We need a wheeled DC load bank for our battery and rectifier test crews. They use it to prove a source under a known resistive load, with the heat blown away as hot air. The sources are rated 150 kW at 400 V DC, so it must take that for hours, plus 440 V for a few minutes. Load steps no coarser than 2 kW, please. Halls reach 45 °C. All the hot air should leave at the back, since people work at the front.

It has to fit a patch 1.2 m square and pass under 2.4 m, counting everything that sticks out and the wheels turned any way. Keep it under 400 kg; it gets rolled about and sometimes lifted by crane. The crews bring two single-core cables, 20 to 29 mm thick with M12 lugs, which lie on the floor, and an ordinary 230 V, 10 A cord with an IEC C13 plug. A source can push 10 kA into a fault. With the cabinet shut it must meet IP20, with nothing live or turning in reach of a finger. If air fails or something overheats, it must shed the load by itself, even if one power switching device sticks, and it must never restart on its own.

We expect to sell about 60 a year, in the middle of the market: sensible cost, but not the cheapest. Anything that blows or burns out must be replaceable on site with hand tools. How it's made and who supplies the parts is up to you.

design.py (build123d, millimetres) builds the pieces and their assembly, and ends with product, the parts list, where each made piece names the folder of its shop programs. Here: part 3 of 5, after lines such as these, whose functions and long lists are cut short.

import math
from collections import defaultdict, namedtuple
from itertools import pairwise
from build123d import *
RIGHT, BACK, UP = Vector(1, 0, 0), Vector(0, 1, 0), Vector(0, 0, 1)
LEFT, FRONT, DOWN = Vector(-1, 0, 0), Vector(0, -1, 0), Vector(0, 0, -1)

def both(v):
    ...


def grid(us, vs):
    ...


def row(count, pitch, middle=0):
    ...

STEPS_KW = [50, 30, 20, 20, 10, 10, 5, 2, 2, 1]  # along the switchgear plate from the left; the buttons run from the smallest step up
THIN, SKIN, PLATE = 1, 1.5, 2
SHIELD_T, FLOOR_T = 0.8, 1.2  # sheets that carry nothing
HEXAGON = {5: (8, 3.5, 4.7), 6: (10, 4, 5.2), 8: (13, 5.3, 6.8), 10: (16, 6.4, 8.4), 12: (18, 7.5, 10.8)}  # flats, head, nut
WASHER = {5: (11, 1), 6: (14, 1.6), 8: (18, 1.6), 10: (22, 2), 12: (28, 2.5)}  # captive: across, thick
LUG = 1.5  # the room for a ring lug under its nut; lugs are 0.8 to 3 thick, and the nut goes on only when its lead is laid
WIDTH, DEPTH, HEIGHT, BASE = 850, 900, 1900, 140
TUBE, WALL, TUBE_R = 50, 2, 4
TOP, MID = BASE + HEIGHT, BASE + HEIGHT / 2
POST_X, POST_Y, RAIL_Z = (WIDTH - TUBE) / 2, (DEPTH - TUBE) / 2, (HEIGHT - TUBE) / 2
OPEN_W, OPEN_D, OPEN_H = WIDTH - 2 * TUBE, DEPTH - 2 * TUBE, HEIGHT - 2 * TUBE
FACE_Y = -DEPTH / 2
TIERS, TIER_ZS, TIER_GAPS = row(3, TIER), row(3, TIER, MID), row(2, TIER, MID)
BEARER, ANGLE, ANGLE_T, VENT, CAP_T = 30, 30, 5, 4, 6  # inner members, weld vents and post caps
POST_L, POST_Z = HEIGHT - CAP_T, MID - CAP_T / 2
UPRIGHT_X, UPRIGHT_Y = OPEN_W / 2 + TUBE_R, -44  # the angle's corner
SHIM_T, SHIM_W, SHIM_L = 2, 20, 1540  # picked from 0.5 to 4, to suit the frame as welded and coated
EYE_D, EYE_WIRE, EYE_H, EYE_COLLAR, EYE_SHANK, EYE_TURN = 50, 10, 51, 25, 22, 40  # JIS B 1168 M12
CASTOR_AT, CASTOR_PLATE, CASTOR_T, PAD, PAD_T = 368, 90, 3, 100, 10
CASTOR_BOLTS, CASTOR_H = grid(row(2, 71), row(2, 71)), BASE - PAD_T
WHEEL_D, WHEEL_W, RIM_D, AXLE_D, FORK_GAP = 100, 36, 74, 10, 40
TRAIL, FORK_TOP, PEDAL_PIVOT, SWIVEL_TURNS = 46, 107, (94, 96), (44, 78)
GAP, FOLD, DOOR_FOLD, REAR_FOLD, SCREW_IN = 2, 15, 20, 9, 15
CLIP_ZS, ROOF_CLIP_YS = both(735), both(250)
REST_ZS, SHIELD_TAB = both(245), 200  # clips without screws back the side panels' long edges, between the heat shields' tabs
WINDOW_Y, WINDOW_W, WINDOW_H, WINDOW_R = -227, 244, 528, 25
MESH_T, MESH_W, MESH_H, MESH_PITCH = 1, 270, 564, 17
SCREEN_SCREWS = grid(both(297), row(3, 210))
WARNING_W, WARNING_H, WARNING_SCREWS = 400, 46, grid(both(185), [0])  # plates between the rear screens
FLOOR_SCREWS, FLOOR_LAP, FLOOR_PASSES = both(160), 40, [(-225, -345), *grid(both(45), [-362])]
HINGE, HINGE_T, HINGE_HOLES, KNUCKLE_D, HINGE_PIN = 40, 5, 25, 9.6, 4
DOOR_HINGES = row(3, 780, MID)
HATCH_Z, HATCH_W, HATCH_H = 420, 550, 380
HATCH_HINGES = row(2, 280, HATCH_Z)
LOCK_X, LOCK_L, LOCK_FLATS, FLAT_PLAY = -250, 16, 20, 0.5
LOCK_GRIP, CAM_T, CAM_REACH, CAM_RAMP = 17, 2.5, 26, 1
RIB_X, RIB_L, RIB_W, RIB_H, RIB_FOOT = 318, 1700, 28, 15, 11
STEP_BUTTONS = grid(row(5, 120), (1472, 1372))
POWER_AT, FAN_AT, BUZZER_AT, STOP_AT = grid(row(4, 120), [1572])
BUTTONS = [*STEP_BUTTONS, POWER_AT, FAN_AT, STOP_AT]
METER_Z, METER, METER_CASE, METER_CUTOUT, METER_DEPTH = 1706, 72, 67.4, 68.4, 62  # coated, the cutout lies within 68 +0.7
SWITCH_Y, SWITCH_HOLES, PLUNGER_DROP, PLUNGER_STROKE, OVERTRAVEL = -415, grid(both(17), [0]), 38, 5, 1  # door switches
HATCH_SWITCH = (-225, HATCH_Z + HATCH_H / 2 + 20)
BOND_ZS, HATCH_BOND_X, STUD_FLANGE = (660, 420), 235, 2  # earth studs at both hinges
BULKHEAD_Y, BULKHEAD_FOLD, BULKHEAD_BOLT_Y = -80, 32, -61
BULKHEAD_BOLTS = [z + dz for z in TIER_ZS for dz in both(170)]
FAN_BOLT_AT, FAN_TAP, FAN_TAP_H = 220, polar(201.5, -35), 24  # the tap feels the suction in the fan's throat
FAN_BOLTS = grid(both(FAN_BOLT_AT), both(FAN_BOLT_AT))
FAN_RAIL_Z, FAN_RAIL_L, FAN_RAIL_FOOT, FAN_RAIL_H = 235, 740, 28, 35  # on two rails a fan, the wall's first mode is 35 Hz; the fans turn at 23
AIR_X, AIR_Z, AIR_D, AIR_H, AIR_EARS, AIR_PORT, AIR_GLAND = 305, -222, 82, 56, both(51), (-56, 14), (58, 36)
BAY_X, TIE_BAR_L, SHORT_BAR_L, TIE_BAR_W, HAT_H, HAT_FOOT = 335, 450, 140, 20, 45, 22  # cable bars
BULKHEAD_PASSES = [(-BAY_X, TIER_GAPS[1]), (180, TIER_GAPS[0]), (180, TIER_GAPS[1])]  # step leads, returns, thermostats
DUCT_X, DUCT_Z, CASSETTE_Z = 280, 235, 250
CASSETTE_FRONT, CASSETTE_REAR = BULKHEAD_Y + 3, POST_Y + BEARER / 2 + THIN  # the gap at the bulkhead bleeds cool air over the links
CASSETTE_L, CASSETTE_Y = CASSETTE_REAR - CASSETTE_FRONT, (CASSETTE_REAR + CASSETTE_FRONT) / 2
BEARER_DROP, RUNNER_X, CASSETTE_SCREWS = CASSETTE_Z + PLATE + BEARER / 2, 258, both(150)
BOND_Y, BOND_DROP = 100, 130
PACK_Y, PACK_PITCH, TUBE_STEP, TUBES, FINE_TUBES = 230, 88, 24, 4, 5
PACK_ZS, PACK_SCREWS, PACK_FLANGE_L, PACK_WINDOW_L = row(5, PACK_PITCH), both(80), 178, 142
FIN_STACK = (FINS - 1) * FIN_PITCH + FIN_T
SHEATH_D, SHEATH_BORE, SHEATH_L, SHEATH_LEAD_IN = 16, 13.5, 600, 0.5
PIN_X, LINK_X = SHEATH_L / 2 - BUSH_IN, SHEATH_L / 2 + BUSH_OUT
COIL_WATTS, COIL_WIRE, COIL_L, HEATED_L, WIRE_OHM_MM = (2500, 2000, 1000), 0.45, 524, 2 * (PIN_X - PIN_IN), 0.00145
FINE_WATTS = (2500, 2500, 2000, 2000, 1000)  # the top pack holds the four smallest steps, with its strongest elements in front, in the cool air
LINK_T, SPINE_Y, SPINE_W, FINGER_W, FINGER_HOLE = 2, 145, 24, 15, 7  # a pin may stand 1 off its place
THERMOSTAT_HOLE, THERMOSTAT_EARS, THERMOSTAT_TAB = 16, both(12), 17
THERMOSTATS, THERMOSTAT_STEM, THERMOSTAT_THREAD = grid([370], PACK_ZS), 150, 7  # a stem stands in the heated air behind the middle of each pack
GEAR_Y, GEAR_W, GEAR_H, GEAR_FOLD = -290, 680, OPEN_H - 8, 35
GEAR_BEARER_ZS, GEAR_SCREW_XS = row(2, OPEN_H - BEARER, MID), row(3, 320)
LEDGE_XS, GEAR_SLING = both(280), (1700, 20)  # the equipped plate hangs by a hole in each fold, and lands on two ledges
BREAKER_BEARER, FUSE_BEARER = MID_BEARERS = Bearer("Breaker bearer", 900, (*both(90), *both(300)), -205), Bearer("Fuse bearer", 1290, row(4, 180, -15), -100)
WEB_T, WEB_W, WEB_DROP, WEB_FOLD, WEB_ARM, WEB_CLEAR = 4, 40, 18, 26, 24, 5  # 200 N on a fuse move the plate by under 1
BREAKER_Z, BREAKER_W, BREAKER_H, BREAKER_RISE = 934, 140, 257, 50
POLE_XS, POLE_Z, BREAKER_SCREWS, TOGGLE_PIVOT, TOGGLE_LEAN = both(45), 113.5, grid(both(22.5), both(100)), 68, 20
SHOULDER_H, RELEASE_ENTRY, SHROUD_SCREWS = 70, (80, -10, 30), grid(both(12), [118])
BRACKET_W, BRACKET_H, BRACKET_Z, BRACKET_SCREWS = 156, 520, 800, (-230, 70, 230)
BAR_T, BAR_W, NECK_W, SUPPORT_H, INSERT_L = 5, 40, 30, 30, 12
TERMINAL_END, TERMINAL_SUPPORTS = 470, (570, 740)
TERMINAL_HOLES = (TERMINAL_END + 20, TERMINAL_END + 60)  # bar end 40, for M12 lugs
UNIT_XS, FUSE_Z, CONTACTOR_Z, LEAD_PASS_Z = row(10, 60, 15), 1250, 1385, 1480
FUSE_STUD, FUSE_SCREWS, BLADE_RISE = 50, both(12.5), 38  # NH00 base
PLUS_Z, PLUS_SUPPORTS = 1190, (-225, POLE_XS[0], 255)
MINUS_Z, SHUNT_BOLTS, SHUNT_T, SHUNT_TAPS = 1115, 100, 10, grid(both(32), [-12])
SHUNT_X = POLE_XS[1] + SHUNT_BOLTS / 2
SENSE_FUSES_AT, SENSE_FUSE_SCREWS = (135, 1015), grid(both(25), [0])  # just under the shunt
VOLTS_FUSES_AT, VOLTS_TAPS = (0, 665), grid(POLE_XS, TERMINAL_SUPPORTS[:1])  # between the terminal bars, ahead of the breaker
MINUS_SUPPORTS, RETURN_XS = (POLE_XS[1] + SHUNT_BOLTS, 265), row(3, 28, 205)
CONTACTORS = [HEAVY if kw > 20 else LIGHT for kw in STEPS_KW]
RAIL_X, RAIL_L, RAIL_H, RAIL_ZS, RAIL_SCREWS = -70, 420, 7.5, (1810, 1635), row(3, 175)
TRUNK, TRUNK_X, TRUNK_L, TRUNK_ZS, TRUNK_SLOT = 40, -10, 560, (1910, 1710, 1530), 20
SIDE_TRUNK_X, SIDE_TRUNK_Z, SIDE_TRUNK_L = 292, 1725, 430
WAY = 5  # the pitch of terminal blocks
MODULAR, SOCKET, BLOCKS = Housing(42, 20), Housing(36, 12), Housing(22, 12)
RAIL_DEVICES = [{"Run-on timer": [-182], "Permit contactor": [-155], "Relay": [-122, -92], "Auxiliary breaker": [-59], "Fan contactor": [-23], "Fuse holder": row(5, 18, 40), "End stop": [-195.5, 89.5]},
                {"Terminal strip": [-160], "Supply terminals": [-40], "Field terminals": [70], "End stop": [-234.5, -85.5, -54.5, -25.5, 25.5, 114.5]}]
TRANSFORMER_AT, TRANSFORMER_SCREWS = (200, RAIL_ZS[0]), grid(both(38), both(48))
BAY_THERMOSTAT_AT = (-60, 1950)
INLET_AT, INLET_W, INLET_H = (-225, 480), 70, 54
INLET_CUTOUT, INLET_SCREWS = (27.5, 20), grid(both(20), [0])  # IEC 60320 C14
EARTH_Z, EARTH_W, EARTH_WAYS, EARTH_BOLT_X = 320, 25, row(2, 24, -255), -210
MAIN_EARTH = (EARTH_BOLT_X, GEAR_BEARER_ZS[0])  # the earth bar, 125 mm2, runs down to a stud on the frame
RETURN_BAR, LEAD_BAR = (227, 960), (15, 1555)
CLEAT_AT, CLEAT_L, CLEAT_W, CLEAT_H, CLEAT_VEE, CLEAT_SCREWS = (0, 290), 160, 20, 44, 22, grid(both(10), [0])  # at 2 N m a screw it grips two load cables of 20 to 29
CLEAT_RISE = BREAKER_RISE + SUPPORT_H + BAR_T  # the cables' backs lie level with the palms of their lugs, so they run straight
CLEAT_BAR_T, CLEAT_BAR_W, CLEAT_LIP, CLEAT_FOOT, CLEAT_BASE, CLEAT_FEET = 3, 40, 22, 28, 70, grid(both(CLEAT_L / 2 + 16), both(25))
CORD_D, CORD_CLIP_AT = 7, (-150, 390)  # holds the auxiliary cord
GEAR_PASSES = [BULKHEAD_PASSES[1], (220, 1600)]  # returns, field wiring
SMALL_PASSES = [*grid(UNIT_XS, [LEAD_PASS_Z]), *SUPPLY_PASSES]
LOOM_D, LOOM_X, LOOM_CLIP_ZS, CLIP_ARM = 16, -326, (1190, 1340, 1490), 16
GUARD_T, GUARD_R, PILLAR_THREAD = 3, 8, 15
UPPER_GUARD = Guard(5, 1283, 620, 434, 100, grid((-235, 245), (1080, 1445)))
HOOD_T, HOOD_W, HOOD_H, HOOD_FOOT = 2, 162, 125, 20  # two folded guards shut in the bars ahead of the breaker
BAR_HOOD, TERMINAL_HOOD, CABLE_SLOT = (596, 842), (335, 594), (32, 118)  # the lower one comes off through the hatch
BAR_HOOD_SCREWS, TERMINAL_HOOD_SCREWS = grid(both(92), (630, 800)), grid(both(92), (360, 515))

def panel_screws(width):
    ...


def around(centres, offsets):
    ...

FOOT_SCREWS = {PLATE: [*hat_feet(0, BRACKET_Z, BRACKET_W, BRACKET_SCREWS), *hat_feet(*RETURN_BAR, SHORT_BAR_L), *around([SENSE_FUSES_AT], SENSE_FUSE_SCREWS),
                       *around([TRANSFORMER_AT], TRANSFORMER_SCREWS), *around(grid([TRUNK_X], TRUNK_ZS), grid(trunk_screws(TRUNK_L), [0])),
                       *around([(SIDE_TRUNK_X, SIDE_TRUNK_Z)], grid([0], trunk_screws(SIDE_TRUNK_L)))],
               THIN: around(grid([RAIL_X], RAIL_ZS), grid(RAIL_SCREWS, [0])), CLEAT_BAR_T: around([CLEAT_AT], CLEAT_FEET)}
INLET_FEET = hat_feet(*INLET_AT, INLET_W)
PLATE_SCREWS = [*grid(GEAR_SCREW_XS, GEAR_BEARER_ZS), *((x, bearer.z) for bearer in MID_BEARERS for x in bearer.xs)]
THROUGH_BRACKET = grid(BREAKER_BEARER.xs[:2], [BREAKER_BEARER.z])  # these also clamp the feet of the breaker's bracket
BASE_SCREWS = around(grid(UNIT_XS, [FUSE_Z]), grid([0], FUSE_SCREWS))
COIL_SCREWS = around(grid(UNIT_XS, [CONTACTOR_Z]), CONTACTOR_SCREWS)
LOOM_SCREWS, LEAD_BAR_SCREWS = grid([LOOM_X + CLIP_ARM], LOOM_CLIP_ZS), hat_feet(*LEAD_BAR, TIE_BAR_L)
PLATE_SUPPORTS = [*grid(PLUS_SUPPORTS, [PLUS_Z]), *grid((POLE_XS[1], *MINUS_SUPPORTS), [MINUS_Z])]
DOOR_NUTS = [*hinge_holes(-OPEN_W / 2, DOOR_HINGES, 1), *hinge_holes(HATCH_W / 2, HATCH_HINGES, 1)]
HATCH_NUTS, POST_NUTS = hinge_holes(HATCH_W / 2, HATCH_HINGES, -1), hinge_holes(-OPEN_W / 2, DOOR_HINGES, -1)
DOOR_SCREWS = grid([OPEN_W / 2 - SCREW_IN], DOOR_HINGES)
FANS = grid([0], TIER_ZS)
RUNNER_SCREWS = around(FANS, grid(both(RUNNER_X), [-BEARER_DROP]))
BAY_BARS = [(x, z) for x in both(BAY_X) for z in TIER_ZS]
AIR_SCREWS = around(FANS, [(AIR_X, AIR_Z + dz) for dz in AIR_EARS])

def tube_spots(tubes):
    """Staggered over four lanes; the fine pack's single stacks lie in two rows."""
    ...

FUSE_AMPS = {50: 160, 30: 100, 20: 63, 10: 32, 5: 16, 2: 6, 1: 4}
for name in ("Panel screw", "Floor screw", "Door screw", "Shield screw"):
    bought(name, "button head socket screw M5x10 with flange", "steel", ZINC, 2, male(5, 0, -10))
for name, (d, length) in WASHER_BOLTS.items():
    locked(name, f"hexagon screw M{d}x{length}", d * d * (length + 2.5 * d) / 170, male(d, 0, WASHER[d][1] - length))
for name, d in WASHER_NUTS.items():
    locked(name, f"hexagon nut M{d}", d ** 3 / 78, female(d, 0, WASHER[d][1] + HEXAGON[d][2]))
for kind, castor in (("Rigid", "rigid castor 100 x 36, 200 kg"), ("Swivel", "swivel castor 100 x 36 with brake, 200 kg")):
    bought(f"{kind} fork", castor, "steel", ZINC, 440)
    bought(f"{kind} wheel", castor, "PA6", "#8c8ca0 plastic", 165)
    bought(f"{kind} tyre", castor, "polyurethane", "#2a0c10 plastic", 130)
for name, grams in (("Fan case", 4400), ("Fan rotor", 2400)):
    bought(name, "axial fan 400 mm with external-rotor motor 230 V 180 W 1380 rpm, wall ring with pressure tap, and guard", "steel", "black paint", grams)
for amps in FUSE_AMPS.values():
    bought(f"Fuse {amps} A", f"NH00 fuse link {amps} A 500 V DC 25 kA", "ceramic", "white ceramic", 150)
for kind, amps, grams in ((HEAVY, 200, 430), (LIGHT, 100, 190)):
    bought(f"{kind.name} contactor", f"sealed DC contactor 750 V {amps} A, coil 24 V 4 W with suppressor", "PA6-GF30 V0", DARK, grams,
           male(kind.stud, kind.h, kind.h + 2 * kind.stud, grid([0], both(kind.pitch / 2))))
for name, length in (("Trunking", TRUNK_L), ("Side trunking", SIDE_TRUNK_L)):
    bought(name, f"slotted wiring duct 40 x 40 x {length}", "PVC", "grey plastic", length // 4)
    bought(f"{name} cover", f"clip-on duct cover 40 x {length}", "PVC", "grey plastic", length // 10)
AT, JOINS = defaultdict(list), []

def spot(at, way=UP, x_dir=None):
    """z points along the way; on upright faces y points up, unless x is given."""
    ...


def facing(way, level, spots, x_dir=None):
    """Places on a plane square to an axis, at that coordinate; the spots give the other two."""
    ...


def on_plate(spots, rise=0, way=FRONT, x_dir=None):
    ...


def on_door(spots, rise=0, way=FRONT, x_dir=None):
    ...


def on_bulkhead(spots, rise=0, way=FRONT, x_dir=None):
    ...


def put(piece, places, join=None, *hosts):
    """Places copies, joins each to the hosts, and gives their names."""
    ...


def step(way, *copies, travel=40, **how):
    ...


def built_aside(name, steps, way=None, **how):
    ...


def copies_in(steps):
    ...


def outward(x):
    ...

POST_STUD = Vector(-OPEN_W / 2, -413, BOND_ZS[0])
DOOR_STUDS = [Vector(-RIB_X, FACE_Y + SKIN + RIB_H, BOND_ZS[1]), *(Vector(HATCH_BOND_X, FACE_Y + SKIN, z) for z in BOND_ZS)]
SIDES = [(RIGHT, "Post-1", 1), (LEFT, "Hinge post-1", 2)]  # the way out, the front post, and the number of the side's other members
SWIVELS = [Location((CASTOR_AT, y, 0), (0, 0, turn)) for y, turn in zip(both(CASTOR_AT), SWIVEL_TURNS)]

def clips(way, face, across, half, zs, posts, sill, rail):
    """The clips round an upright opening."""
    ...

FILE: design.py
def weld_frame():
    low, high, rear_posts, front_posts = MID - RAIL_Z, MID + RAIL_Z, ("Rear post-1", "Rear post-2"), ("Hinge post-1", "Post-1")
    yield step(None, put("Hinge post", spot((-POST_X, -POST_Y, POST_Z))))
    yield step(RIGHT, put("Cross sill", spot((0, -POST_Y, low)), "weld", *front_posts), put("Head rail", spot((0, -POST_Y, high)), "weld", *front_posts))
    yield step(RIGHT, put("Post", spot((POST_X, -POST_Y, POST_Z))))
    yield step(BACK, *(put(piece, spot(way * POST_X + UP * z, UP, BACK), "weld", post, f"Rear post-{k}")
                       for way, post, k in SIDES for piece, z in (("Side sill", low), ("Side rail", high))))
    yield step(BACK, put("Rear post", facing(UP, POST_Z, grid((POST_X, -POST_X), [POST_Y]))))
    yield step(BACK, *(put(piece, [spot((0, POST_Y, z)) for z in zs], "weld", *rear_posts)
                       for piece, zs in (("Cross sill", [low]), ("Cross rail", [high]), ("Rear bearer", [z - BEARER_DROP for z in TIER_ZS]))), travel=80)
    for way, _, k in SIDES:
        yield step(way, put("Upright", spot((way.X * UPRIGHT_X, UPRIGHT_Y, MID), way.cross(FRONT), way), "weld", f"Side sill-{k}", f"Side rail-{k}"), travel=80)
    yield step(RIGHT, *(put("Plate bearer", spot((0, GEAR_Y + PLATE + BEARER / 2, z)), "weld", f"{host}-1", f"{host}-2")
                        for z, host in zip(GEAR_BEARER_ZS, ("Side sill", "Side rail"))), travel=WIDTH)
    yield step(BACK, *(put(bearer.name, spot((0, GEAR_Y + PLATE, bearer.z - WEB_DROP + WEB_T)), "weld", *front_posts) for bearer in MID_BEARERS))  # on a template, level with the other two
    for way, z, host in ((DOWN, BASE, "Side sill"), (UP, TOP - SKIN - 0.5, "Side rail")):
        yield step(way, put("Baffle", on_bulkhead([(0, z)], -SKIN, FRONT, way.cross(BACK)), "weld", f"{host}-1", f"{host}-2"), travel=80)
    for k, ((x, y), post) in enumerate(zip(grid(both(POST_X), both(POST_Y)), (*front_posts, *rear_posts[::-1])), 1):
        cap = put("Post cap", spot((x, y, TOP)), "weld", post)
        yield from built_aside(f"cap {k}", [step(None, cap), step(DOWN, put("Eye nut", spot((x, y, TOP - CAP_T), DOWN), "weld", *cap))], UP)
    yield step(DOWN, *(put("Castor pad", spot((way.X * CASTOR_AT, y, BASE)), "weld", f"Side sill-{k}", f"Cross sill-{n}")
                       for way, _, k in SIDES for n, y in enumerate(both(CASTOR_AT), 1)))
    yield step(FRONT, put("Panel clip", on_door(grid([OPEN_W / 2], DOOR_HINGES), 0, FRONT, LEFT), "weld", "Post-1"), travel=60)
    yield clips(BACK, DEPTH / 2, LEFT, OPEN_W / 2, CLIP_ZS, rear_posts, "Cross sill-2", "Cross rail-1")
    for way, post, k in SIDES:
        yield clips(way, WIDTH / 2, BACK, OPEN_D / 2, CLIP_ZS + REST_ZS, (post, f"Rear post-{k}"), f"Side sill-{k}", f"Side rail-{k}")
        yield step(UP, put("Panel clip", facing(UP, TOP, grid([way.X * OPEN_W / 2], ROOF_CLIP_YS), -way), "weld", f"Side rail-{k}"), travel=60)
    yield step(RIGHT, put("Earth stud", spot(POST_STUD, RIGHT), "weld", "Hinge post-1"))
    yield step(FRONT, put("Main earth stud", on_plate([MAIN_EARTH], -PLATE), "weld", "Plate bearer-1"),
               put("Ledge", [spot((x - CAP_T / 2, GEAR_Y + PLATE, BASE + TUBE), LEFT, FRONT) for x in LEDGE_XS], "weld", "Plate bearer-1"))


def set_rivet_nuts():
    def nuts(host, way, level, spots):
        return put("Rivet nut", facing(way, level, spots), "crimp", host)

    tiers = list(enumerate(TIER_ZS, 1))
    yield step(DOWN, *(nuts(f"Side sill-{k}", DOWN, BASE, grid([way.X * POST_X], FLOOR_SCREWS)) for way, _, k in SIDES),
               *(nuts(f"Cross sill-{k}", DOWN, BASE, grid(FLOOR_SCREWS, [y])) for k, y in enumerate(both(POST_Y), 1)),
               put("Small rivet nut", facing(DOWN, TOP - TUBE, around([(SIDE_TRUNK_X, SWITCH_Y)], SWITCH_HOLES)), "crimp", "Head rail-1"))
    yield step(FRONT, nuts("Hinge post-1", FRONT, FACE_Y, POST_NUTS), *(nuts(f"Rear post-{k}", FRONT, OPEN_D / 2, grid([way.X * POST_X], TIER_ZS)) for way, _, k in SIDES),
               *(nuts(f"Plate bearer-{k}", FRONT, GEAR_Y + PLATE, grid(GEAR_SCREW_XS, [z])) for k, z in enumerate(GEAR_BEARER_ZS, 1)))
    yield step(UP, *(nuts(f"Rear bearer-{k}", UP, z - CASSETTE_Z - PLATE, grid(both(RUNNER_X), [POST_Y])) for k, z in tiers))
    yield step(BACK, *(nuts(f"Rear bearer-{k}", BACK, CASSETTE_REAR - THIN, grid(CASSETTE_SCREWS, [z - BEARER_DROP])) for k, z in tiers))


def fit_floor_and_castors():
    def wheel(kind, castor, trail):
        axle = castor * spot((trail, 0, WHEEL_D / 2), BACK)
        return put(f"{kind} fork", castor) + put(f"{kind} wheel", axle) + put(f"{kind} tyre", axle)

    yield step(DOWN, put("Floor", spot((0, 0, BASE))))
    yield step(DOWN, put("Floor screw", facing(DOWN, BASE - FLOOR_T, [*grid(both(POST_X), FLOOR_SCREWS), *grid(FLOOR_SCREWS, both(POST_Y))])),
               put("Floor grommet", facing(DOWN, BASE - FLOOR_T, FLOOR_PASSES)))
    for y, swivel in zip(both(CASTOR_AT), SWIVELS):
        yield step(DOWN, wheel("Rigid", spot((-CASTOR_AT, y, 0)), 0))
        yield step(DOWN, put("Swivel plate", spot(swivel.position)), wheel("Swivel", swivel, TRAIL), put("Brake pedal", swivel))
        *free, over_the_fork = put("Castor bolt", facing(DOWN, CASTOR_H - CASTOR_T, around(grid(both(CASTOR_AT), [y]), CASTOR_BOLTS)))
        yield step(DOWN, free)
        yield step(None, [over_the_fork], path=[DOWN * 13, (80, -80, 0)])  # the fork is swung aside for it
    yield step(UP, put("Lifting eye", [Location((x, y, TOP), (0, 0, EYE_TURN)) for x, y in grid(both(POST_X), both(POST_Y))]))


# ---------------------------------------------------------------- bulkhead, cassettes and fans
def build_bulkhead():
    """Rails and bars are spot welded before it is coated."""
    bulkhead = put("Bulkhead", on_bulkhead([(0, MID)]))
    rails = {(z, way.Z): put("Fan rail", on_bulkhead([(0, z + way.Z * FAN_RAIL_Z)], -SKIN, BACK, way.cross(BACK)), "weld", *bulkhead) for z in TIER_ZS for way in (DOWN, UP)}
    yield step(None, bulkhead)
    yield step(BACK, *rails.values())
    yield step(BACK, *(put("Bay bar", on_bulkhead([(x, z)], -SKIN, BACK, UP), "weld", *rails[z, -1], *rails[z, 1]) for x, z in BAY_BARS))
    yield step(BACK, *(put("Fan nut", on_bulkhead(grid(both(FAN_BOLT_AT), [z + side * FAN_BOLT_AT]), -SKIN - PLATE, BACK), "press", *rail) for (z, side), rail in rails.items()))
    yield step(FRONT, put("Grommet", on_bulkhead(BULKHEAD_PASSES)))


def fit_bulkhead():
    yield from built_aside("bulkhead", build_bulkhead(), path=[FRONT * 100, RIGHT * WIDTH])
    yield step(BACK, put("Shim", spot((SHIM_T / 2 - UPRIGHT_X, BULKHEAD_BOLT_Y, MID), RIGHT, UP)))
    for way, reach in ((RIGHT, UPRIGHT_X), (LEFT, UPRIGHT_X - SHIM_T)):
        yield step(None, put("Bulkhead bolt", facing(-way, way.X * (reach - SKIN), grid([BULKHEAD_BOLT_Y], BULKHEAD_BOLTS))), path=[-way * 20, BACK * 100, way * 100])
    for k, (x, z) in enumerate(RUNNER_SCREWS, 1):
        runner = put("Right runner" if x > 0 else "Left runner", spot((x, 0, z + BEARER_DROP - CASSETTE_Z)))
        yield from built_aside(f"runner {k}", [step(None, runner), step(BACK, put("Runner nut", on_bulkhead([(x, z)], -SKIN - PLATE, BACK), "press", *runner))], path=[BACK * 45, UP * 40])
    yield step(FRONT, put("Runner screw", on_bulkhead(RUNNER_SCREWS)))
    yield step(UP, put("Runner screw", [spot((x, POST_Y, z - CASSETTE_Z)) for x, z in grid(both(RUNNER_X), TIER_ZS)]))


def across(x, y, z, way=RIGHT):
    return spot((x, y, z), way, BACK)


def pack_elements(z):
    """The place and the watts of each element of the pack at that height."""
    watts = FINE_WATTS if z == TIER_ZS[-1] + PACK_ZS[-1] else [2500] * TUBES
    return list(zip(around([(PACK_Y, z)], tube_spots(len(watts))), watts))


def build_element(at, watts):
    """The coil is resistance welded to its pins and stretched in the upright tube, where the filling machine's guide keeps it in the middle as the oxide is shaken in.
    The tube is plugged, swaged down to size, straightened, and tested for resistance and at 2 kV. Gives the steps, the sheath, and the pin at each end."""
    sheath, coil = put("Sheath", across(0, *at)), put(f"Coil {watts} W", across(-COIL_L / 2, *at))
    pins = {x: put("Terminal pin", across(x, *at, outward(x)), "weld", *coil) for x in both(PIN_X)}
    core = built_aside(f"core of {sheath[0]}", [step(None, coil), *(step(outward(x), pin) for x, pin in pins.items())], RIGHT, travel=SHEATH_L + 50)
    return [step(None, sheath), *core, step(None, put("Packing", across(0, *at), "crimp", *sheath), in_place="poured")], sheath[0], pins


def build_pack(z):
    """Tested elements slide into the fin stack, and nickel filler is sprayed along the collars. One pass through the furnace brazes the fins and anneals the sheaths.
    Then the flange is welded on, and the ends are baked dry and sealed."""
    spots = [at for at, _ in pack_elements(z)]
    elements, sheaths, pins = zip(*(build_element(*each) for each in pack_elements(z)))
    if len(spots) == TUBES:
        yield step(None, put("Fin pack", across(-FIN_STACK / 2, PACK_Y, z), "braze", *sheaths))
        for sheath, element in zip(sheaths, elements):
            yield from built_aside(f"element in {sheath}", element, RIGHT, travel=SHEATH_L + 50)
        yield step(RIGHT, put("Pack flange", across(DUCT_X + PLATE, PACK_Y, z), "weld", *sheaths), travel=60)
    else:
        yield step(None, put("Fine pack flange", across(DUCT_X + PLATE, PACK_Y, z), "weld", *sheaths))
        for sheath, element, at in zip(sheaths, elements, spots):
            fins = step(LEFT, put("Fine fin pack", across(-FIN_STACK / 2, *at), "braze", sheath), travel=SHEATH_L + 50)
            yield from built_aside(f"element in {sheath}", [*element, fins], LEFT, travel=60)
    for x in both(PIN_X):
        # The glue is a ceramic cement under a silicone seal
        yield step(outward(x), *(put("End bush", across(x, *at, outward(x)), "glue", sheath, *pin[x]) for at, sheath, pin in zip(spots, sheaths, pins)))


# The left-hand links of each cassette part its packs into steps: the step's kW, and its bolt over the cassette's middle.
STEP_LINKS = [[(50, 0)], [(30, -PACK_PITCH), (20, 1.5 * PACK_PITCH)], [(20, -1.5 * PACK_PITCH), (10, 0), (10, PACK_PITCH), (5, 2 * PACK_PITCH)]]
LONE_PINS = [at for at, watts in pack_elements(TIER_ZS[-1] + PACK_ZS[-1]) if watts < 2500]
CASSETTE_BONDS = [(RIGHT, (DUCT_X + PLATE, BOND_Y)), (LEFT, (UPRIGHT_X - SKIN, BULKHEAD_BOLT_Y))]  # the seats of an earth lead on its cassette and on the frame

def build_cassette(z, step_links):
    fine = z == TIER_ZS[-1]
    guide, side = put("Fine guide plate" if fine else "Guide plate", across(-DUCT_X, 0, z)), put("Flange plate", across(DUCT_X, 0, z))
    yield step(None, guide)
    yield step(RIGHT, put("Cassette lid", [spot((0, 0, z - DUCT_Z)), spot((0, 0, z + DUCT_Z), DOWN, LEFT)], "weld", *guide, *side))  # spot welds
    yield step(RIGHT, side)
    for dz in PACK_ZS:
        yield from built_aside(f"pack at {z + dz:g}", build_pack(z + dz), RIGHT, travel=SHEATH_L + 50)
    yield step(RIGHT, put("Pack screw", facing(RIGHT, DUCT_X + 2 * PLATE, around([(PACK_Y, z)], grid(PACK_SCREWS, PACK_ZS)))),
               put("Duct thermostat", facing(RIGHT, DUCT_X + PLATE, around([(0, z)], THERMOSTATS))), travel=THERMOSTAT_STEM + 10)
    pins = [at for dz in PACK_ZS for at, _ in pack_elements(z + dz)]
    for way, links in ((RIGHT, [("Fine common link" if fine else "Link 50 kW", 0)]), (LEFT, [(f"Link {kw} kW", dz) for kw, dz in step_links])):
        for piece, dz in links:
            link = put(piece, across(way.X * (LINK_X + LINK_T / 2) - LINK_T / 2, PACK_Y, z + dz))
            bolt = put("Link bolt", across(way.X * LINK_X, SPINE_Y, z + dz, -way))
            nut = put("Link nut", across(way.X * (LINK_X + LINK_T + LUG), SPINE_Y, z + dz, way))
            yield from built_aside(f"{link[0]} with its bolt", [step(None, link), step(-way, bolt), step(way, nut)], way)
        yield step(way, put("Element nut", [across(way.X * (LINK_X + (LUG if way == LEFT and at in LONE_PINS else LINK_T)), *at, way) for at in pins]))


def fit_cassettes_and_fans():
    for k, (z, step_links) in enumerate(zip(TIER_ZS, STEP_LINKS), 1):
        yield from built_aside(f"cassette {k}", build_cassette(z, step_links), BACK, travel=CASSETTE_L + 40)
    yield step(BACK, put("Cassette screw", facing(BACK, CASSETTE_REAR, around(FANS, grid(CASSETTE_SCREWS, [-BEARER_DROP])))))
    for way, (x, y) in CASSETTE_BONDS:
        yield step(None, put("Bond screw", facing(way, x + way.X * LUG, [(y, z - BOND_DROP) for z in TIER_ZS])), path=[way * 20, FRONT * y, RIGHT * 150])
    for place in on_bulkhead(FANS):
        yield step(None, put("Fan case", place), put("Fan rotor", place), path=[FRONT * 100, LEFT * WIDTH])
    yield step(FRONT, put("Fan bolt", on_bulkhead(around(FANS, FAN_BOLTS), PLATE)), put("Air switch", on_bulkhead(around(FANS, [(AIR_X, AIR_Z)]))))
    yield step(FRONT, put("Air switch screw", on_bulkhead(AIR_SCREWS, PLATE)), MOUNTS["upright"])


# ---------------------------------------------------------------- switchgear
TRUNKS, SIDE_TRUNK = on_plate(grid([TRUNK_X], TRUNK_ZS)), on_plate([(SIDE_TRUNK_X, SIDE_TRUNK_Z)], 0, FRONT, UP)
BUS, POLE = SUPPORT_H + BAR_T, BREAKER_RISE + SUPPORT_H  # the busbars' and the breaker terminals' faces over the plate
SHUNT_SCREWS = around([(SHUNT_X, MINUS_Z)], SHUNT_TAPS)


def equip_plate():
    supports, earth_bolt, units = grid(POLE_XS, TERMINAL_SUPPORTS), [(EARTH_BOLT_X, EARTH_Z)], list(zip(CONTACTORS, UNIT_XS))
    yield step(None, put("Switchgear plate", on_plate([(0, MID)])))
    yield step(FRONT, put("Bar support", on_plate(PLATE_SUPPORTS)), put("Plate grommet", on_plate(GEAR_PASSES)), put("Lead grommet", on_plate(SMALL_PASSES)),
               put("Earth bar", on_plate([(0, EARTH_Z)])), put("Bay thermostat", on_plate([BAY_THERMOSTAT_AT])))
    yield step(BACK, put("Support bolt", on_plate(PLATE_SUPPORTS, -PLATE, BACK)), put("Earth bolt", on_plate(earth_bolt, -PLATE, BACK)),
               put("Tie bar", on_plate([LEAD_BAR], -PLATE, BACK)), travel=60)
    yield step(FRONT, put("Lead bar screw", on_plate(LEAD_BAR_SCREWS)))
    yield step(BACK, put("Lead bar nut", on_plate(LEAD_BAR_SCREWS, -2 * PLATE, BACK)))
    yield from built_aside("bracket", [step(None, put("Breaker bracket", on_plate([(0, BRACKET_Z)]))), step(FRONT, put("Bar support", on_plate(supports, BREAKER_RISE))),
                                       step(BACK, put("Support bolt", on_plate(supports, BREAKER_RISE - PLATE, BACK)), travel=80)], FRONT)
    cleat, cleat_screws = put("Cleat bar", on_plate([CLEAT_AT])), around([CLEAT_AT], CLEAT_SCREWS)
    yield from built_aside("cleat bar", [step(None, cleat), step(BACK, put("Cleat nut", on_plate(cleat_screws, CLEAT_RISE - CLEAT_BAR_T, BACK), "press", *cleat), travel=100)], FRONT)
    yield step(FRONT, put("Short tie bar", on_plate([RETURN_BAR])), put("Transformer", on_plate([TRANSFORMER_AT])), put("Meter fuse holder", on_plate([SENSE_FUSES_AT]) + on_plate([VOLTS_FUSES_AT], BREAKER_RISE)),
               put("Trunking", TRUNKS), put("Side trunking", SIDE_TRUNK), put("DIN rail", on_plate(grid([RAIL_X], RAIL_ZS))), put("Fuse base", on_plate(grid(UNIT_XS, [FUSE_Z]))),
               *(put(f"{kind.name} contactor", on_plate([(x, CONTACTOR_Z)])) for kind, x in units), travel=100)
    yield step(FRONT, *(put("Foot screw", on_plate(spots, t)) for t, spots in FOOT_SCREWS.items()), put("Fuse base screw", on_plate(BASE_SCREWS, 14)),
               put("Contactor screw", on_plate(COIL_SCREWS, 4)), put("Thermostat screw", on_plate(around([BAY_THERMOSTAT_AT], grid(THERMOSTAT_EARS, [0])), 0.5)),
               put("Earth screw", on_plate(grid(EARTH_WAYS, [EARTH_Z]), BAR_T + LUG)), put("Earth nut", on_plate(earth_bolt, BAR_T)),
               put("Foot screw", on_plate(around([VOLTS_FUSES_AT], SENSE_FUSE_SCREWS), BREAKER_RISE + PLATE)), travel=100)
    yield step(FRONT, put("Earth nut", on_plate(earth_bolt, BAR_T + WASHER[10][1] + HEXAGON[10][2])))
    yield step(FRONT, put("Cable cleat", spot((CLEAT_AT[0], GEAR_Y - CLEAT_RISE, CLEAT_AT[1]), DOWN)))
    yield step(FRONT, put("Cleat screw", on_plate(cleat_screws, CLEAT_RISE + CLEAT_H)), travel=80)
    # Rail devices slide on and off over the left end of the rail
    yield step(LEFT, *(put(piece, on_plate(grid(xs, [z]), RAIL_H), "clamp", f"DIN rail-{k}")
                       for k, (z, devices) in enumerate(zip(RAIL_ZS, RAIL_DEVICES), 1) for piece, xs in devices.items()), travel=RAIL_L + 50)
    (pivot,) = on_plate([(0, BREAKER_Z)], BREAKER_RISE + TOGGLE_PIVOT)
    yield step(FRONT, put("Breaker", on_plate([(0, BREAKER_Z)], BREAKER_RISE)), put("Breaker toggle", pivot * Rot(-TOGGLE_LEAN, 0, 0)))
    yield step(FRONT, put("Breaker screw", on_plate(around([(0, BREAKER_Z)], BREAKER_SCREWS), BREAKER_RISE + 14)), travel=120)


def fit_bars():
    (plus, minus), returns, studs, units = POLE_XS, grid(RETURN_XS, [MINUS_Z]), grid(POLE_XS, TERMINAL_HOLES[:1]), list(zip(CONTACTORS, UNIT_XS))
    yield from built_aside("negative bar", [step(None, put("Negative busbar", on_plate([(0, MINUS_Z)], SUPPORT_H))), step(BACK, put("Return bolt", on_plate(returns, SUPPORT_H, BACK))),
                                            step(FRONT, put("Return nut", on_plate(returns, BUS + LUG)))], FRONT, travel=140)
    for x, z in studs:
        bar = put("Terminal bar", on_plate([(x, TERMINAL_END)], POLE))
        yield from built_aside(f"{bar[0]} with its bolt", [step(None, bar), step(BACK, put("Terminal bolt", on_plate([(x, z)], POLE, BACK), "press", *bar))], FRONT, travel=140)
    yield step(FRONT, put("Positive busbar", on_plate([(0, PLUS_Z)], SUPPORT_H)), put("Negative riser", on_plate([(minus, BREAKER_Z + POLE_Z)], POLE)),
               *(put(f"{kind.name} strap", on_plate([(x, FUSE_Z + FUSE_STUD)], SUPPORT_H)) for kind, x in units), travel=140)
    yield step(FRONT, put("Positive riser", on_plate([(plus, BREAKER_Z + POLE_Z)], POLE)), put("Shunt", on_plate([(SHUNT_X, MINUS_Z)], BUS)), travel=140)
    yield step(FRONT, put("Bar bolt", on_plate(VOLTS_TAPS, POLE + BAR_T + LUG) + on_plate(grid(POLE_XS, TERMINAL_SUPPORTS[1:]), POLE + BAR_T)),
               put("Bar bolt", on_plate([*grid(PLUS_SUPPORTS[::2], [PLUS_Z]), (MINUS_SUPPORTS[1], MINUS_Z)], BUS)),
               put("Joint bolt", on_plate(around([(0, BREAKER_Z)], grid(POLE_XS, both(POLE_Z))), POLE + BAR_T) + on_plate([(plus, PLUS_Z)], BUS + BAR_T)),
               put("Shunt bolt", on_plate(grid(row(2, SHUNT_BOLTS, SHUNT_X), [MINUS_Z]), BUS + SHUNT_T)),
               put("Sense screw", on_plate(SHUNT_SCREWS, BUS + SHUNT_T + LUG)), put("Fuse nut", on_plate(grid(UNIT_XS, [FUSE_Z - FUSE_STUD]), BUS)),
               put("Fuse nut", on_plate(grid(UNIT_XS, [FUSE_Z + FUSE_STUD]), SUPPORT_H + LINK_T)),
               *(put(f"{kind.name} contactor nut", on_plate([(x, CONTACTOR_Z + dz)], kind.h + under))
                 for kind, x in units for dz, under in zip(both(kind.pitch / 2), (LINK_T, LUG))), travel=100)
    yield step(FRONT, put("Terminal nut", on_plate(studs, POLE + BAR_T)), put("Short pillar", on_plate(UPPER_GUARD.pillars)),
               *(put(f"Fuse {FUSE_AMPS[kw]} A", on_plate([(x, FUSE_Z)], BLADE_RISE), "clamp", f"Fuse base-{k}") for k, (kw, x) in enumerate(zip(STEPS_KW, UNIT_XS), 1)), travel=60)


def fit_door_switch(x, z):
    yield step(DOWN, put("Door switch", spot((x, SWITCH_Y, z), DOWN)), put("Switch plunger", spot((x, SWITCH_Y, z - PLUNGER_DROP), FRONT)))
    yield step(DOWN, put("Switch screw", facing(DOWN, z - 3, around([(x, SWITCH_Y)], SWITCH_HOLES))))


def earth_nuts(studs, way):
    return put("Earth stud nut", [spot(at + way * (STUD_FLANGE + LUG), way) for at in studs])


def fit_inlet():
    """Its wires are drawn out through the plate and pushed on before the box is screwed down."""
    box, screws = put("Inlet bracket", on_plate([INLET_AT])), around([INLET_AT], INLET_SCREWS)
    yield from built_aside("inlet box", [step(None, box), step(BACK, put("Inlet nut", on_plate(screws, HAT_H - PLATE, BACK), "press", *box), travel=60),
                                         step(FRONT, put("Inlet", on_plate([INLET_AT], HAT_H))), step(FRONT, put("Inlet screw", on_plate(screws, HAT_H + 3)))], FRONT)
    yield step(FRONT, put("Foot screw", on_plate(INLET_FEET, PLATE)))


def fit_switchgear():
    yield from built_aside("switchgear", [*equip_plate(), *fit_bars()], FRONT, travel=250)
    yield step(FRONT, *(put("Plate screw", on_plate([at], PLATE * (at in THROUGH_BRACKET))) for at in PLATE_SCREWS), put("Earth nut", on_plate([MAIN_EARTH], BAR_T)))
    yield from fit_inlet()
    yield from fit_door_switch(SIDE_TRUNK_X, TOP - TUBE)
    yield step(RIGHT, earth_nuts([POST_STUD], RIGHT))
    yield step(FRONT, put("Door loom clip", on_plate(LOOM_SCREWS)), put("Cord clip", on_plate([CORD_CLIP_AT])))
    yield step(FRONT, put("Clip screw", on_plate([*LOOM_SCREWS, CORD_CLIP_AT], PLATE)))
    # The covers snap over beads on the ducts' fingers
    yield step(FRONT, *(put("Trunking cover", place, "clamp", f"Trunking-{k}") for k, place in enumerate(TRUNKS, 1)), put("Side trunking cover", SIDE_TRUNK, "clamp", "Side trunking-1"),
               put("Fuse guard", on_plate([(UPPER_GUARD.x, UPPER_GUARD.z)], UPPER_GUARD.rise)),
               put("Bar guard", on_plate([(0, sum(BAR_HOOD) / 2)], PLATE)), put("Terminal guard", on_plate([(0, sum(TERMINAL_HOOD) / 2)])), travel=150)
    yield step(FRONT, put("Pole shroud", on_plate([(0, BREAKER_Z)], BREAKER_RISE + SHOULDER_H)))
    yield step(FRONT, put("Guard screw", on_plate(UPPER_GUARD.pillars, UPPER_GUARD.rise + GUARD_T)),
               put("Hood screw", on_plate(BAR_HOOD_SCREWS, PLATE + HOOD_T) + on_plate(TERMINAL_HOOD_SCREWS, HOOD_T)),
               put("Shroud screw", on_plate(around([(0, BREAKER_Z)], SHROUD_SCREWS), BREAKER_RISE + SHOULDER_H + PLATE)))


# ---------------------------------------------------------------- door, hatch and skin
def build_hatch():
    lock = on_door([(LOCK_X, HATCH_Z)])
    yield step(None, put("Hatch", on_door([(0, HATCH_Z)])))
    yield step(BACK, put("Earth stud", spot(DOOR_STUDS[2], BACK), "weld", "Hatch-1"))
    yield step(BACK, put("Hinge nut", on_door(HATCH_NUTS, -SKIN, BACK), "press", "Hatch-1"), earth_nuts(DOOR_STUDS[2:], BACK))
    yield step(FRONT, put("Lock body", lock), put("Lock barrel", lock))
    yield step(BACK, put("Ring nut", lock))


def build_door():
    def spot_welded(piece, spots, x_dir=None):
        return put(piece, on_door(spots, -SKIN, BACK, x_dir), "weld", "Door-1")

    loom_clip, meter = [(-RIB_X, LOOM_CLIP_ZS[0])], on_door([(0, METER_Z)])
    yield step(None, put("Door", on_door([(0, MID)])))
    yield step(BACK, spot_welded("Door rib", grid(both(RIB_X), [MID])), *(spot_welded("Hatch rim", [(0, HATCH_Z + way.Z * HATCH_H / 2)], way) for way in (DOWN, UP)),
               spot_welded("Lock rim", [(-HATCH_W / 2, HATCH_Z)], LEFT))
    x, z = HATCH_SWITCH
    bracket = put("Switch bracket", spot((x, SWITCH_Y, z)), "weld", "Door-1")
    nuts = put("Switch nut", facing(UP, z + PLATE, around([(x, SWITCH_Y)], SWITCH_HOLES)), "press", *bracket)
    yield from built_aside("switch bracket", [step(None, bracket), step(UP, nuts)], BACK)
    yield step(BACK, *(put("Earth stud", spot(at, BACK), "weld", host) for at, host in zip(DOOR_STUDS, ("Door rib-1", "Door-1"))))
    yield step(BACK, put("Hinge nut", on_door(DOOR_NUTS, -SKIN, BACK), "press", "Door-1"), earth_nuts(DOOR_STUDS[:2], BACK), MOUNTS["door"], MOUNTS["rib"],
               put("Door loom clip", on_door(loom_clip, -SKIN - RIB_H, BACK, RIGHT)))
    yield step(BACK, put("Rib screw", on_door(loom_clip, -SKIN - RIB_H - PLATE, BACK)))
    for at, place in zip(BUTTONS, on_door(BUTTONS)):
        bezel, button = ("Stop bezel", "Stop head") if at == STOP_AT else ("Button bezel", "Step button" if at in STEP_BUTTONS else "Start button")
        yield step(FRONT, put(bezel, place), put(button, place))
    yield step(FRONT, put("Buzzer", on_door([BUZZER_AT])), put("Meter", meter), travel=100)
    yield step(BACK, put("Contact block", on_door(BUTTONS)), put("Meter clamp", meter, "clamp", "Meter-1"), put("Ring nut", on_door([BUZZER_AT])), travel=100)
    yield from fit_door_switch(*HATCH_SWITCH)


def hinges(x, zs, x_dir):
    return [step(FRONT, put("Hinge fixed leaf", place), put("Hinge moving leaf", place)) for place in on_door(grid([x], zs), 0, FRONT, x_dir)]


def hang_door():
    """Gives the steps, and the copies that swing with the door and with the hatch."""
    door, hatch, lock = list(build_door()), list(build_hatch()), [(LOCK_X, HATCH_Z)]
    door_hinges, hatch_hinges = hinges(-OPEN_W / 2, DOOR_HINGES, RIGHT), hinges(HATCH_W / 2, HATCH_HINGES, LEFT)
    post_screws = put("Hinge screw", on_door(POST_NUTS, HINGE_T))
    door_screws, hatch_screws = (put("Short hinge screw", on_door(nuts, HINGE_T)) for nuts in (DOOR_NUTS, HATCH_NUTS))
    whole = [*door, *built_aside("hatch", hatch, FRONT), *door_hinges, *hatch_hinges, step(FRONT, door_screws, hatch_screws),
             step(BACK, put("Lock cam", on_door(lock, -LOCK_GRIP))), step(BACK, put("Cam screw", on_door(lock, -LOCK_GRIP - CAM_T, BACK)))]
    steps = [*built_aside("door", whole, FRONT, travel=150), step(FRONT, post_screws, put("Door screw", on_door(DOOR_SCREWS)), put("Key", on_door(lock))),
             step(None, put("Key tie", on_door(lock, 15), "tie", "Key-1"), in_place="tied")]
    with_door = [*copies_in(door), *door_screws, *(each["put"][1] for each in door_hinges), *(each["put"][0] for each in hatch_hinges)]
    with_hatch = [*copies_in(hatch), *hatch_screws, *(each["put"][1] for each in hatch_hinges)]
    return steps, with_door, with_hatch


def close_skin():
    def screws(place, spots):
        return put("Panel screw", [place * Pos(at) for at in spots])

    for k, way in enumerate((RIGHT, LEFT), 1):
        yield step(way, put("Heat shield", across(way.X * UPRIGHT_X, 0, MID, -way)), travel=80)
        yield step(way, put("Shim", spot((way.X * POST_X, UPRIGHT_Y + SHIM_T / 2, MID), BACK, UP)))
        for head, y in ((BACK, UPRIGHT_Y + SHIM_T + SHIELD_T), (FRONT, OPEN_D / 2 - SHIELD_T)):
            yield step(None, put("Shield screw", facing(head, y, grid([way.X * POST_X], TIER_ZS))), path=[head * 20, way * 60])
        side = across(way.X * WIDTH / 2, 0, MID, way)
        panel = put("Side panel", side)
        meshes = put("Intake mesh", [side * Pos(WINDOW_Y, z, -SKIN) for z in TIERS], "weld", *panel)  # spot welds
        yield from built_aside(f"side {k}", [step(None, panel), step(-way, meshes)], way)
        yield step(way, screws(side, panel_screws(OPEN_D)))
    rear, top = spot((0, DEPTH / 2, MID), BACK), spot((0, 0, TOP))
    yield from built_aside("rear", [step(None, put("Rear panel", rear)), step(BACK, put("Exhaust screen", facing(BACK, DEPTH / 2, FANS)), put("Warning plate", facing(BACK, DEPTH / 2, grid([0], TIER_GAPS)))),
                                    step(BACK, put("Screen screw", facing(BACK, DEPTH / 2 + MESH_T, around(FANS, SCREEN_SCREWS) + around(grid([0], TIER_GAPS), WARNING_SCREWS))))], BACK)
    yield step(BACK, screws(rear, panel_screws(OPEN_W)))
    yield step(UP, put("Roof", top))
    yield step(UP, screws(top, grid(both(OPEN_W / 2 - SCREW_IN), ROOF_CLIP_YS)))


# ================================================================ wiring
# Load, 400 V DC, 375 A, from the source under test: terminal bar +, breaker, riser, positive busbar, ten fuses, straps, contactors C1 to C10,
#   step leads, step links, elements, common links, three return leads, negative busbar, shunt, riser, the breaker's other pole, terminal bar -.
# Auxiliary, 230 V 50 Hz, 3 A, from the inlet: supply loom, terminals X0, breaker Q2; then fan contactor KM, fuses F1 to F3 (2 A), terminals X2
#   and the fan loom to fans M1 to M3; and fuse F4 (1 A) to the transformer T.
# Control, 24 V DC, 3 A, from T: fuse F5 (4 A), door switch S1, terminals X1 and the door loom to the emergency stop, POWER and hatch switch S2.
#   Master relay K1 picks up only while FAN is off and K3 has dropped, and holds itself, so nothing restarts after a stop, an open door or a loss of power.
#   FAN starts timer KT, which holds KM: the fans run on for 5 minutes after FAN, POWER or the hatch; only the emergency stop and the door cut them at once.
#   FAN also feeds the chain of air switches P1 to P3 (fan loom), duct thermostats B1 to B15, one behind each pack (thermostat loom), bay thermostat B16
#   and the meter's limit contact, which is closed from +20 to 450 V only, and so also opens on a reversed source or a blown F7.
#   The chain carries three coils, 0.35 A: relay K2, permit contactor K3 and the undervoltage release of breaker Q1. They pick up only through the
#   back contacts of all ten step buttons, which K2 then bridges. K3 feeds the step buttons, each of which pulls in its contactor. Every coil has a suppressor.
#   Any trip or stop so sheds the load in two ways: K3 drops the contactors, and Q1, with no relay between it and the sensors, opens both poles
#   and stays open until it is reset by hand. If K3 sticks, its force-guided back contact stays open and bars the next start.
#   After a trip the fans run, and K2's back contact sounds the buzzer until the chain has closed and every step button is released.
#   Plug-in bridges join X2.4-6 and X2.11-12; X0.3-4 and X2.7-9 are earthed by their rail.
#   So is X1.19, the 0 V side of every coil: an earth fault in the control wiring blows F5, and cannot bridge a stop or a sensor.
# Metering, 400 V: both terminal bars, through fuses F7 (1 A) between them, and both ends of the shunt, through fuses F6 (1 A) just under it, reach
#   the meter's two isolated inputs by X1.25-28 and a screened cable. The meter so shows the source with Q1 open, and these orange wires stay live.
# Earth: inlet and earth bolt to the earth bar, which is bolted to the frame and wired to X0; leads from the frame to each cassette (35 mm2, as its return),
#   the door and the hatch. Panels and bulkhead are earthed by their screws.
MOUNTS, HARNESSES = defaultdict(list), []
SURFACES = {"plate": ("Switchgear plate-1", GEAR_Y, FRONT), "plate's back": ("Switchgear plate-1", GEAR_Y + PLATE, BACK), "upright": ("Upright-1", UPRIGHT_Y - ANGLE_T, FRONT),
            "bracket": ("Breaker bracket-1", GEAR_Y - BREAKER_RISE, FRONT), "door": ("Door-1", FACE_Y + SKIN, BACK), "rib": ("Door rib-1", FACE_Y + SKIN + RIB_H, BACK)}
END_LENGTH = {"ring": 11, "flag": 12, "spade": 12, "ferrule": 5}
STEP_MM2, LEAD_D = {50: 35, 30: 25, 20: 16, 10: 6, 5: 2.5, 2: 2.5, 1: 2.5}, {35: 10.1, 25: 8.9, 16: 7.6, 6: 5.5, 2.5: 4}
LIVE, NEUTRAL, EARTH = (f"1.5 mm2 {colour} flex" for colour in ("brown", "blue", "green-yellow"))
PLUS, MINUS, SIGNAL = (f"0.75 mm2 {colour} flex" for colour in ("red", "black", "grey"))
SENSE, CHAIN_AMPS = "0.75 mm2 orange 600 V", 0.35


class Loom:
    """One harness. Its wires name their ends as device.pin."""

    def __init__(self, name, after):
        self.ends, self.holds, self.runs, self.wires, self.cables, self.pins = {}, {}, [], [], [], {}
        HARNESSES.append({"name": name, "after": after, "ends": self.ends, "holds": self.holds, "runs": self.runs, "wires": self.wires, "cables": self.cables})

    def end(self, device, on, by, at, out, pins=(1,), pitch=WAY, along=RIGHT, **more):
        name, at = f"{device} {pins[0]}", Vector(at)
        places = {"pins": {str(pin): at + along * offset for pin, offset in zip(pins, row(len(pins), pitch))}} if len(pins) > 1 else {}
        self.ends[name] = {"on": on, "by": by, "at": at, "out": out, **places, **more}
        self.pins.update({f"{device}.{pin}": f"{name}.{pin}" for pin in pins})
        return name

    def lug(self, device, on, d, at, axis, out):
        return self.end(device, on, f"ring M{d}", at, out, row=axis)

    def hold(self, at, along, **how):
        name = f"{'tie' if 'tie' in how else 'clip' if how else 'fork'} {len(self.holds) + 1}"
        self.holds[name] = {**how, "at": Vector(at), "along": along}
        return name

    def mounts(self, surface, spots, along, d):
        """Sticks tie mounts on a surface, and ties a bundle of that diameter to each."""
        host, y, way = SURFACES[surface]
        copies = put("Tie mount", facing(way, y, spots, along), "glue", host)
        MOUNTS[surface] += copies
        return [self.hold(Vector(x, y, z) + way * (5.5 + d / 2), along, tie=copy) for copy, (x, z) in zip(copies, spots)]

    def ties(self, surface, spots, along, d):
        """Ties a bundle of that diameter through pairs of slots in a surface."""
        host, y, way = SURFACES[surface]
        return [self.hold(Vector(x, y, z) + way * (1 + d / 2), along, tie=host) for x, z in spots]

    def bay_tie(self, x, z, d):
        """A steel tie round the cable bar that stands there on the bulkhead's back."""
        k = min(range(len(BAY_BARS)), key=lambda n: math.dist(BAY_BARS[n], (x, z)))
        return self.hold((x, BULKHEAD_Y + SKIN + HAT_H + 0.5 + d / 2, z), UP, tie=f"Bay bar-{k + 1}")

    def start(self, stop):
        if stop in self.ends:
            end = self.ends[stop]
            return end["at"] + end["out"] * END_LENGTH.get(end["by"].split()[0], 0)
        return self.holds[stop]["at"]

    def heading(self, stop, toward):
        if stop in self.ends:
            return self.ends[stop]["out"]
        along = self.holds[stop]["along"]
        return along * math.copysign(1, along.dot(toward - self.start(stop)))

    def run(self, *via, **how):
        """Ends, holds and points in turn. Each stretch is cut to the length of a smooth curve through them."""
        stops, laid = [k for k, stop in enumerate(via) if isinstance(stop, str)], []
        for a, b in pairwise(stops):
            points = [self.start(via[a]), *map(Vector, via[a + 1:b]), self.start(via[b])]
            chords = [(q - p).normalized() for p, q in pairwise(points)]
            ways = [self.heading(via[a], points[1]), *((u + v).normalized() for u, v in pairwise(chords)), -self.heading(via[b], points[-2])]
            length = sum(Edge.make_spline(list(span), list(tangents)).length for span, tangents in zip(pairwise(points), pairwise(ways)))
            laid += [via[a], math.ceil(length + 0.5), *points[1:-1]]
        self.runs.append({"via": [*laid, via[-1]], **how})

    def wire(self, net, kind, amps, *pins):
        self.wires += [[net, self.pins[a], self.pins[b], kind, amps] for a, b in pairwise(pins)]


def plate_point(x, z, rise):
    return Vector(x, GEAR_Y - rise, z)


def bundle(sizes):
    return math.hypot(*(LEAD_D[mm2] for mm2 in sizes)) * (1.2 if len(sizes) > 1 else 1)


def copy_at(piece, point):
    return f"{piece}-{1 + min(range(len(AT[piece])), key=lambda k: (AT[piece][k].position - Vector(point)).length)}"


TERMINAL_BLOCKS = {"X0": ("Supply terminals", 4), "X1": ("Terminal strip", 28), "X2": ("Field terminals", 16)}


def block_end(loom, device, ways, side):
    piece, count = TERMINAL_BLOCKS[device]
    xs = row(count, WAY, *RAIL_DEVICES[1][piece])
    at = plate_point((xs[ways[0] - 1] + xs[ways[-1] - 1]) / 2, RAIL_ZS[1], RAIL_H + BLOCKS.entry) + side * BLOCKS.half
    return loom.end(device, f"{piece}-1", "ferrule", at, side, ways)


def block_ends(loom, device, side):
    return [block_end(loom, device, range(first, first + 4), side) for first in range(1, TERMINAL_BLOCKS[device][1], 4)]


def switch_end(loom, k, x, z, **more):
    return loom.end(f"S{k}", f"Door switch-{k}", "ferrule", (x, SWITCH_Y + 11, z - 20), BACK, (1, 2), **more)


def sense_fuse_end(loom, device, side, pins, dx=0):
    k, (x, z), rise = {"F6": (1, SENSE_FUSES_AT, 0), "F7": (2, VOLTS_FUSES_AT, BREAKER_RISE)}[device]
    return loom.end(device, f"Meter fuse holder-{k}", "ferrule", plate_point(x + dx, z, rise + MODULAR.entry) + side * MODULAR.half, side, pins, 18)


def sense_leads():
    """Each runs alone, in a sleeve of its own, from the shunt or a terminal bar straight to its fuse."""
    for net, at, out, dx in zip(("COMMON", "AMPS"), SHUNT_SCREWS, ((RIGHT + DOWN).normalized(), DOWN), row(2, 18)):
        loom = Loom(f"Sense lead {net.lower()}", "Sense screw-1")
        loom.run(loom.lug("shunt", "Shunt-1", 4, plate_point(*at, BUS + SHUNT_T), FRONT, out), sense_fuse_end(loom, "F6", UP, (1,), dx), cover="sleeve")
        loom.wire(f"{net} TAP", SENSE, 0.01, "shunt.1", "F6.1")
    for k, (net, at, dx) in enumerate(zip(("POSITIVE", "NEGATIVE"), VOLTS_TAPS, row(2, 18)), 1):
        loom, out = Loom(f"Sense lead {net.lower()}", "Sense screw-1"), (UP - outward(dx)).normalized()
        loom.run(loom.lug("bar", f"Bar bolt-{k}", 10, plate_point(*at, POLE + BAR_T), FRONT, out), sense_fuse_end(loom, "F7", DOWN, (1,), dx), cover="sleeve")
        loom.wire(f"{net} TAP", SENSE, 0.01, "bar.1", "F7.1")
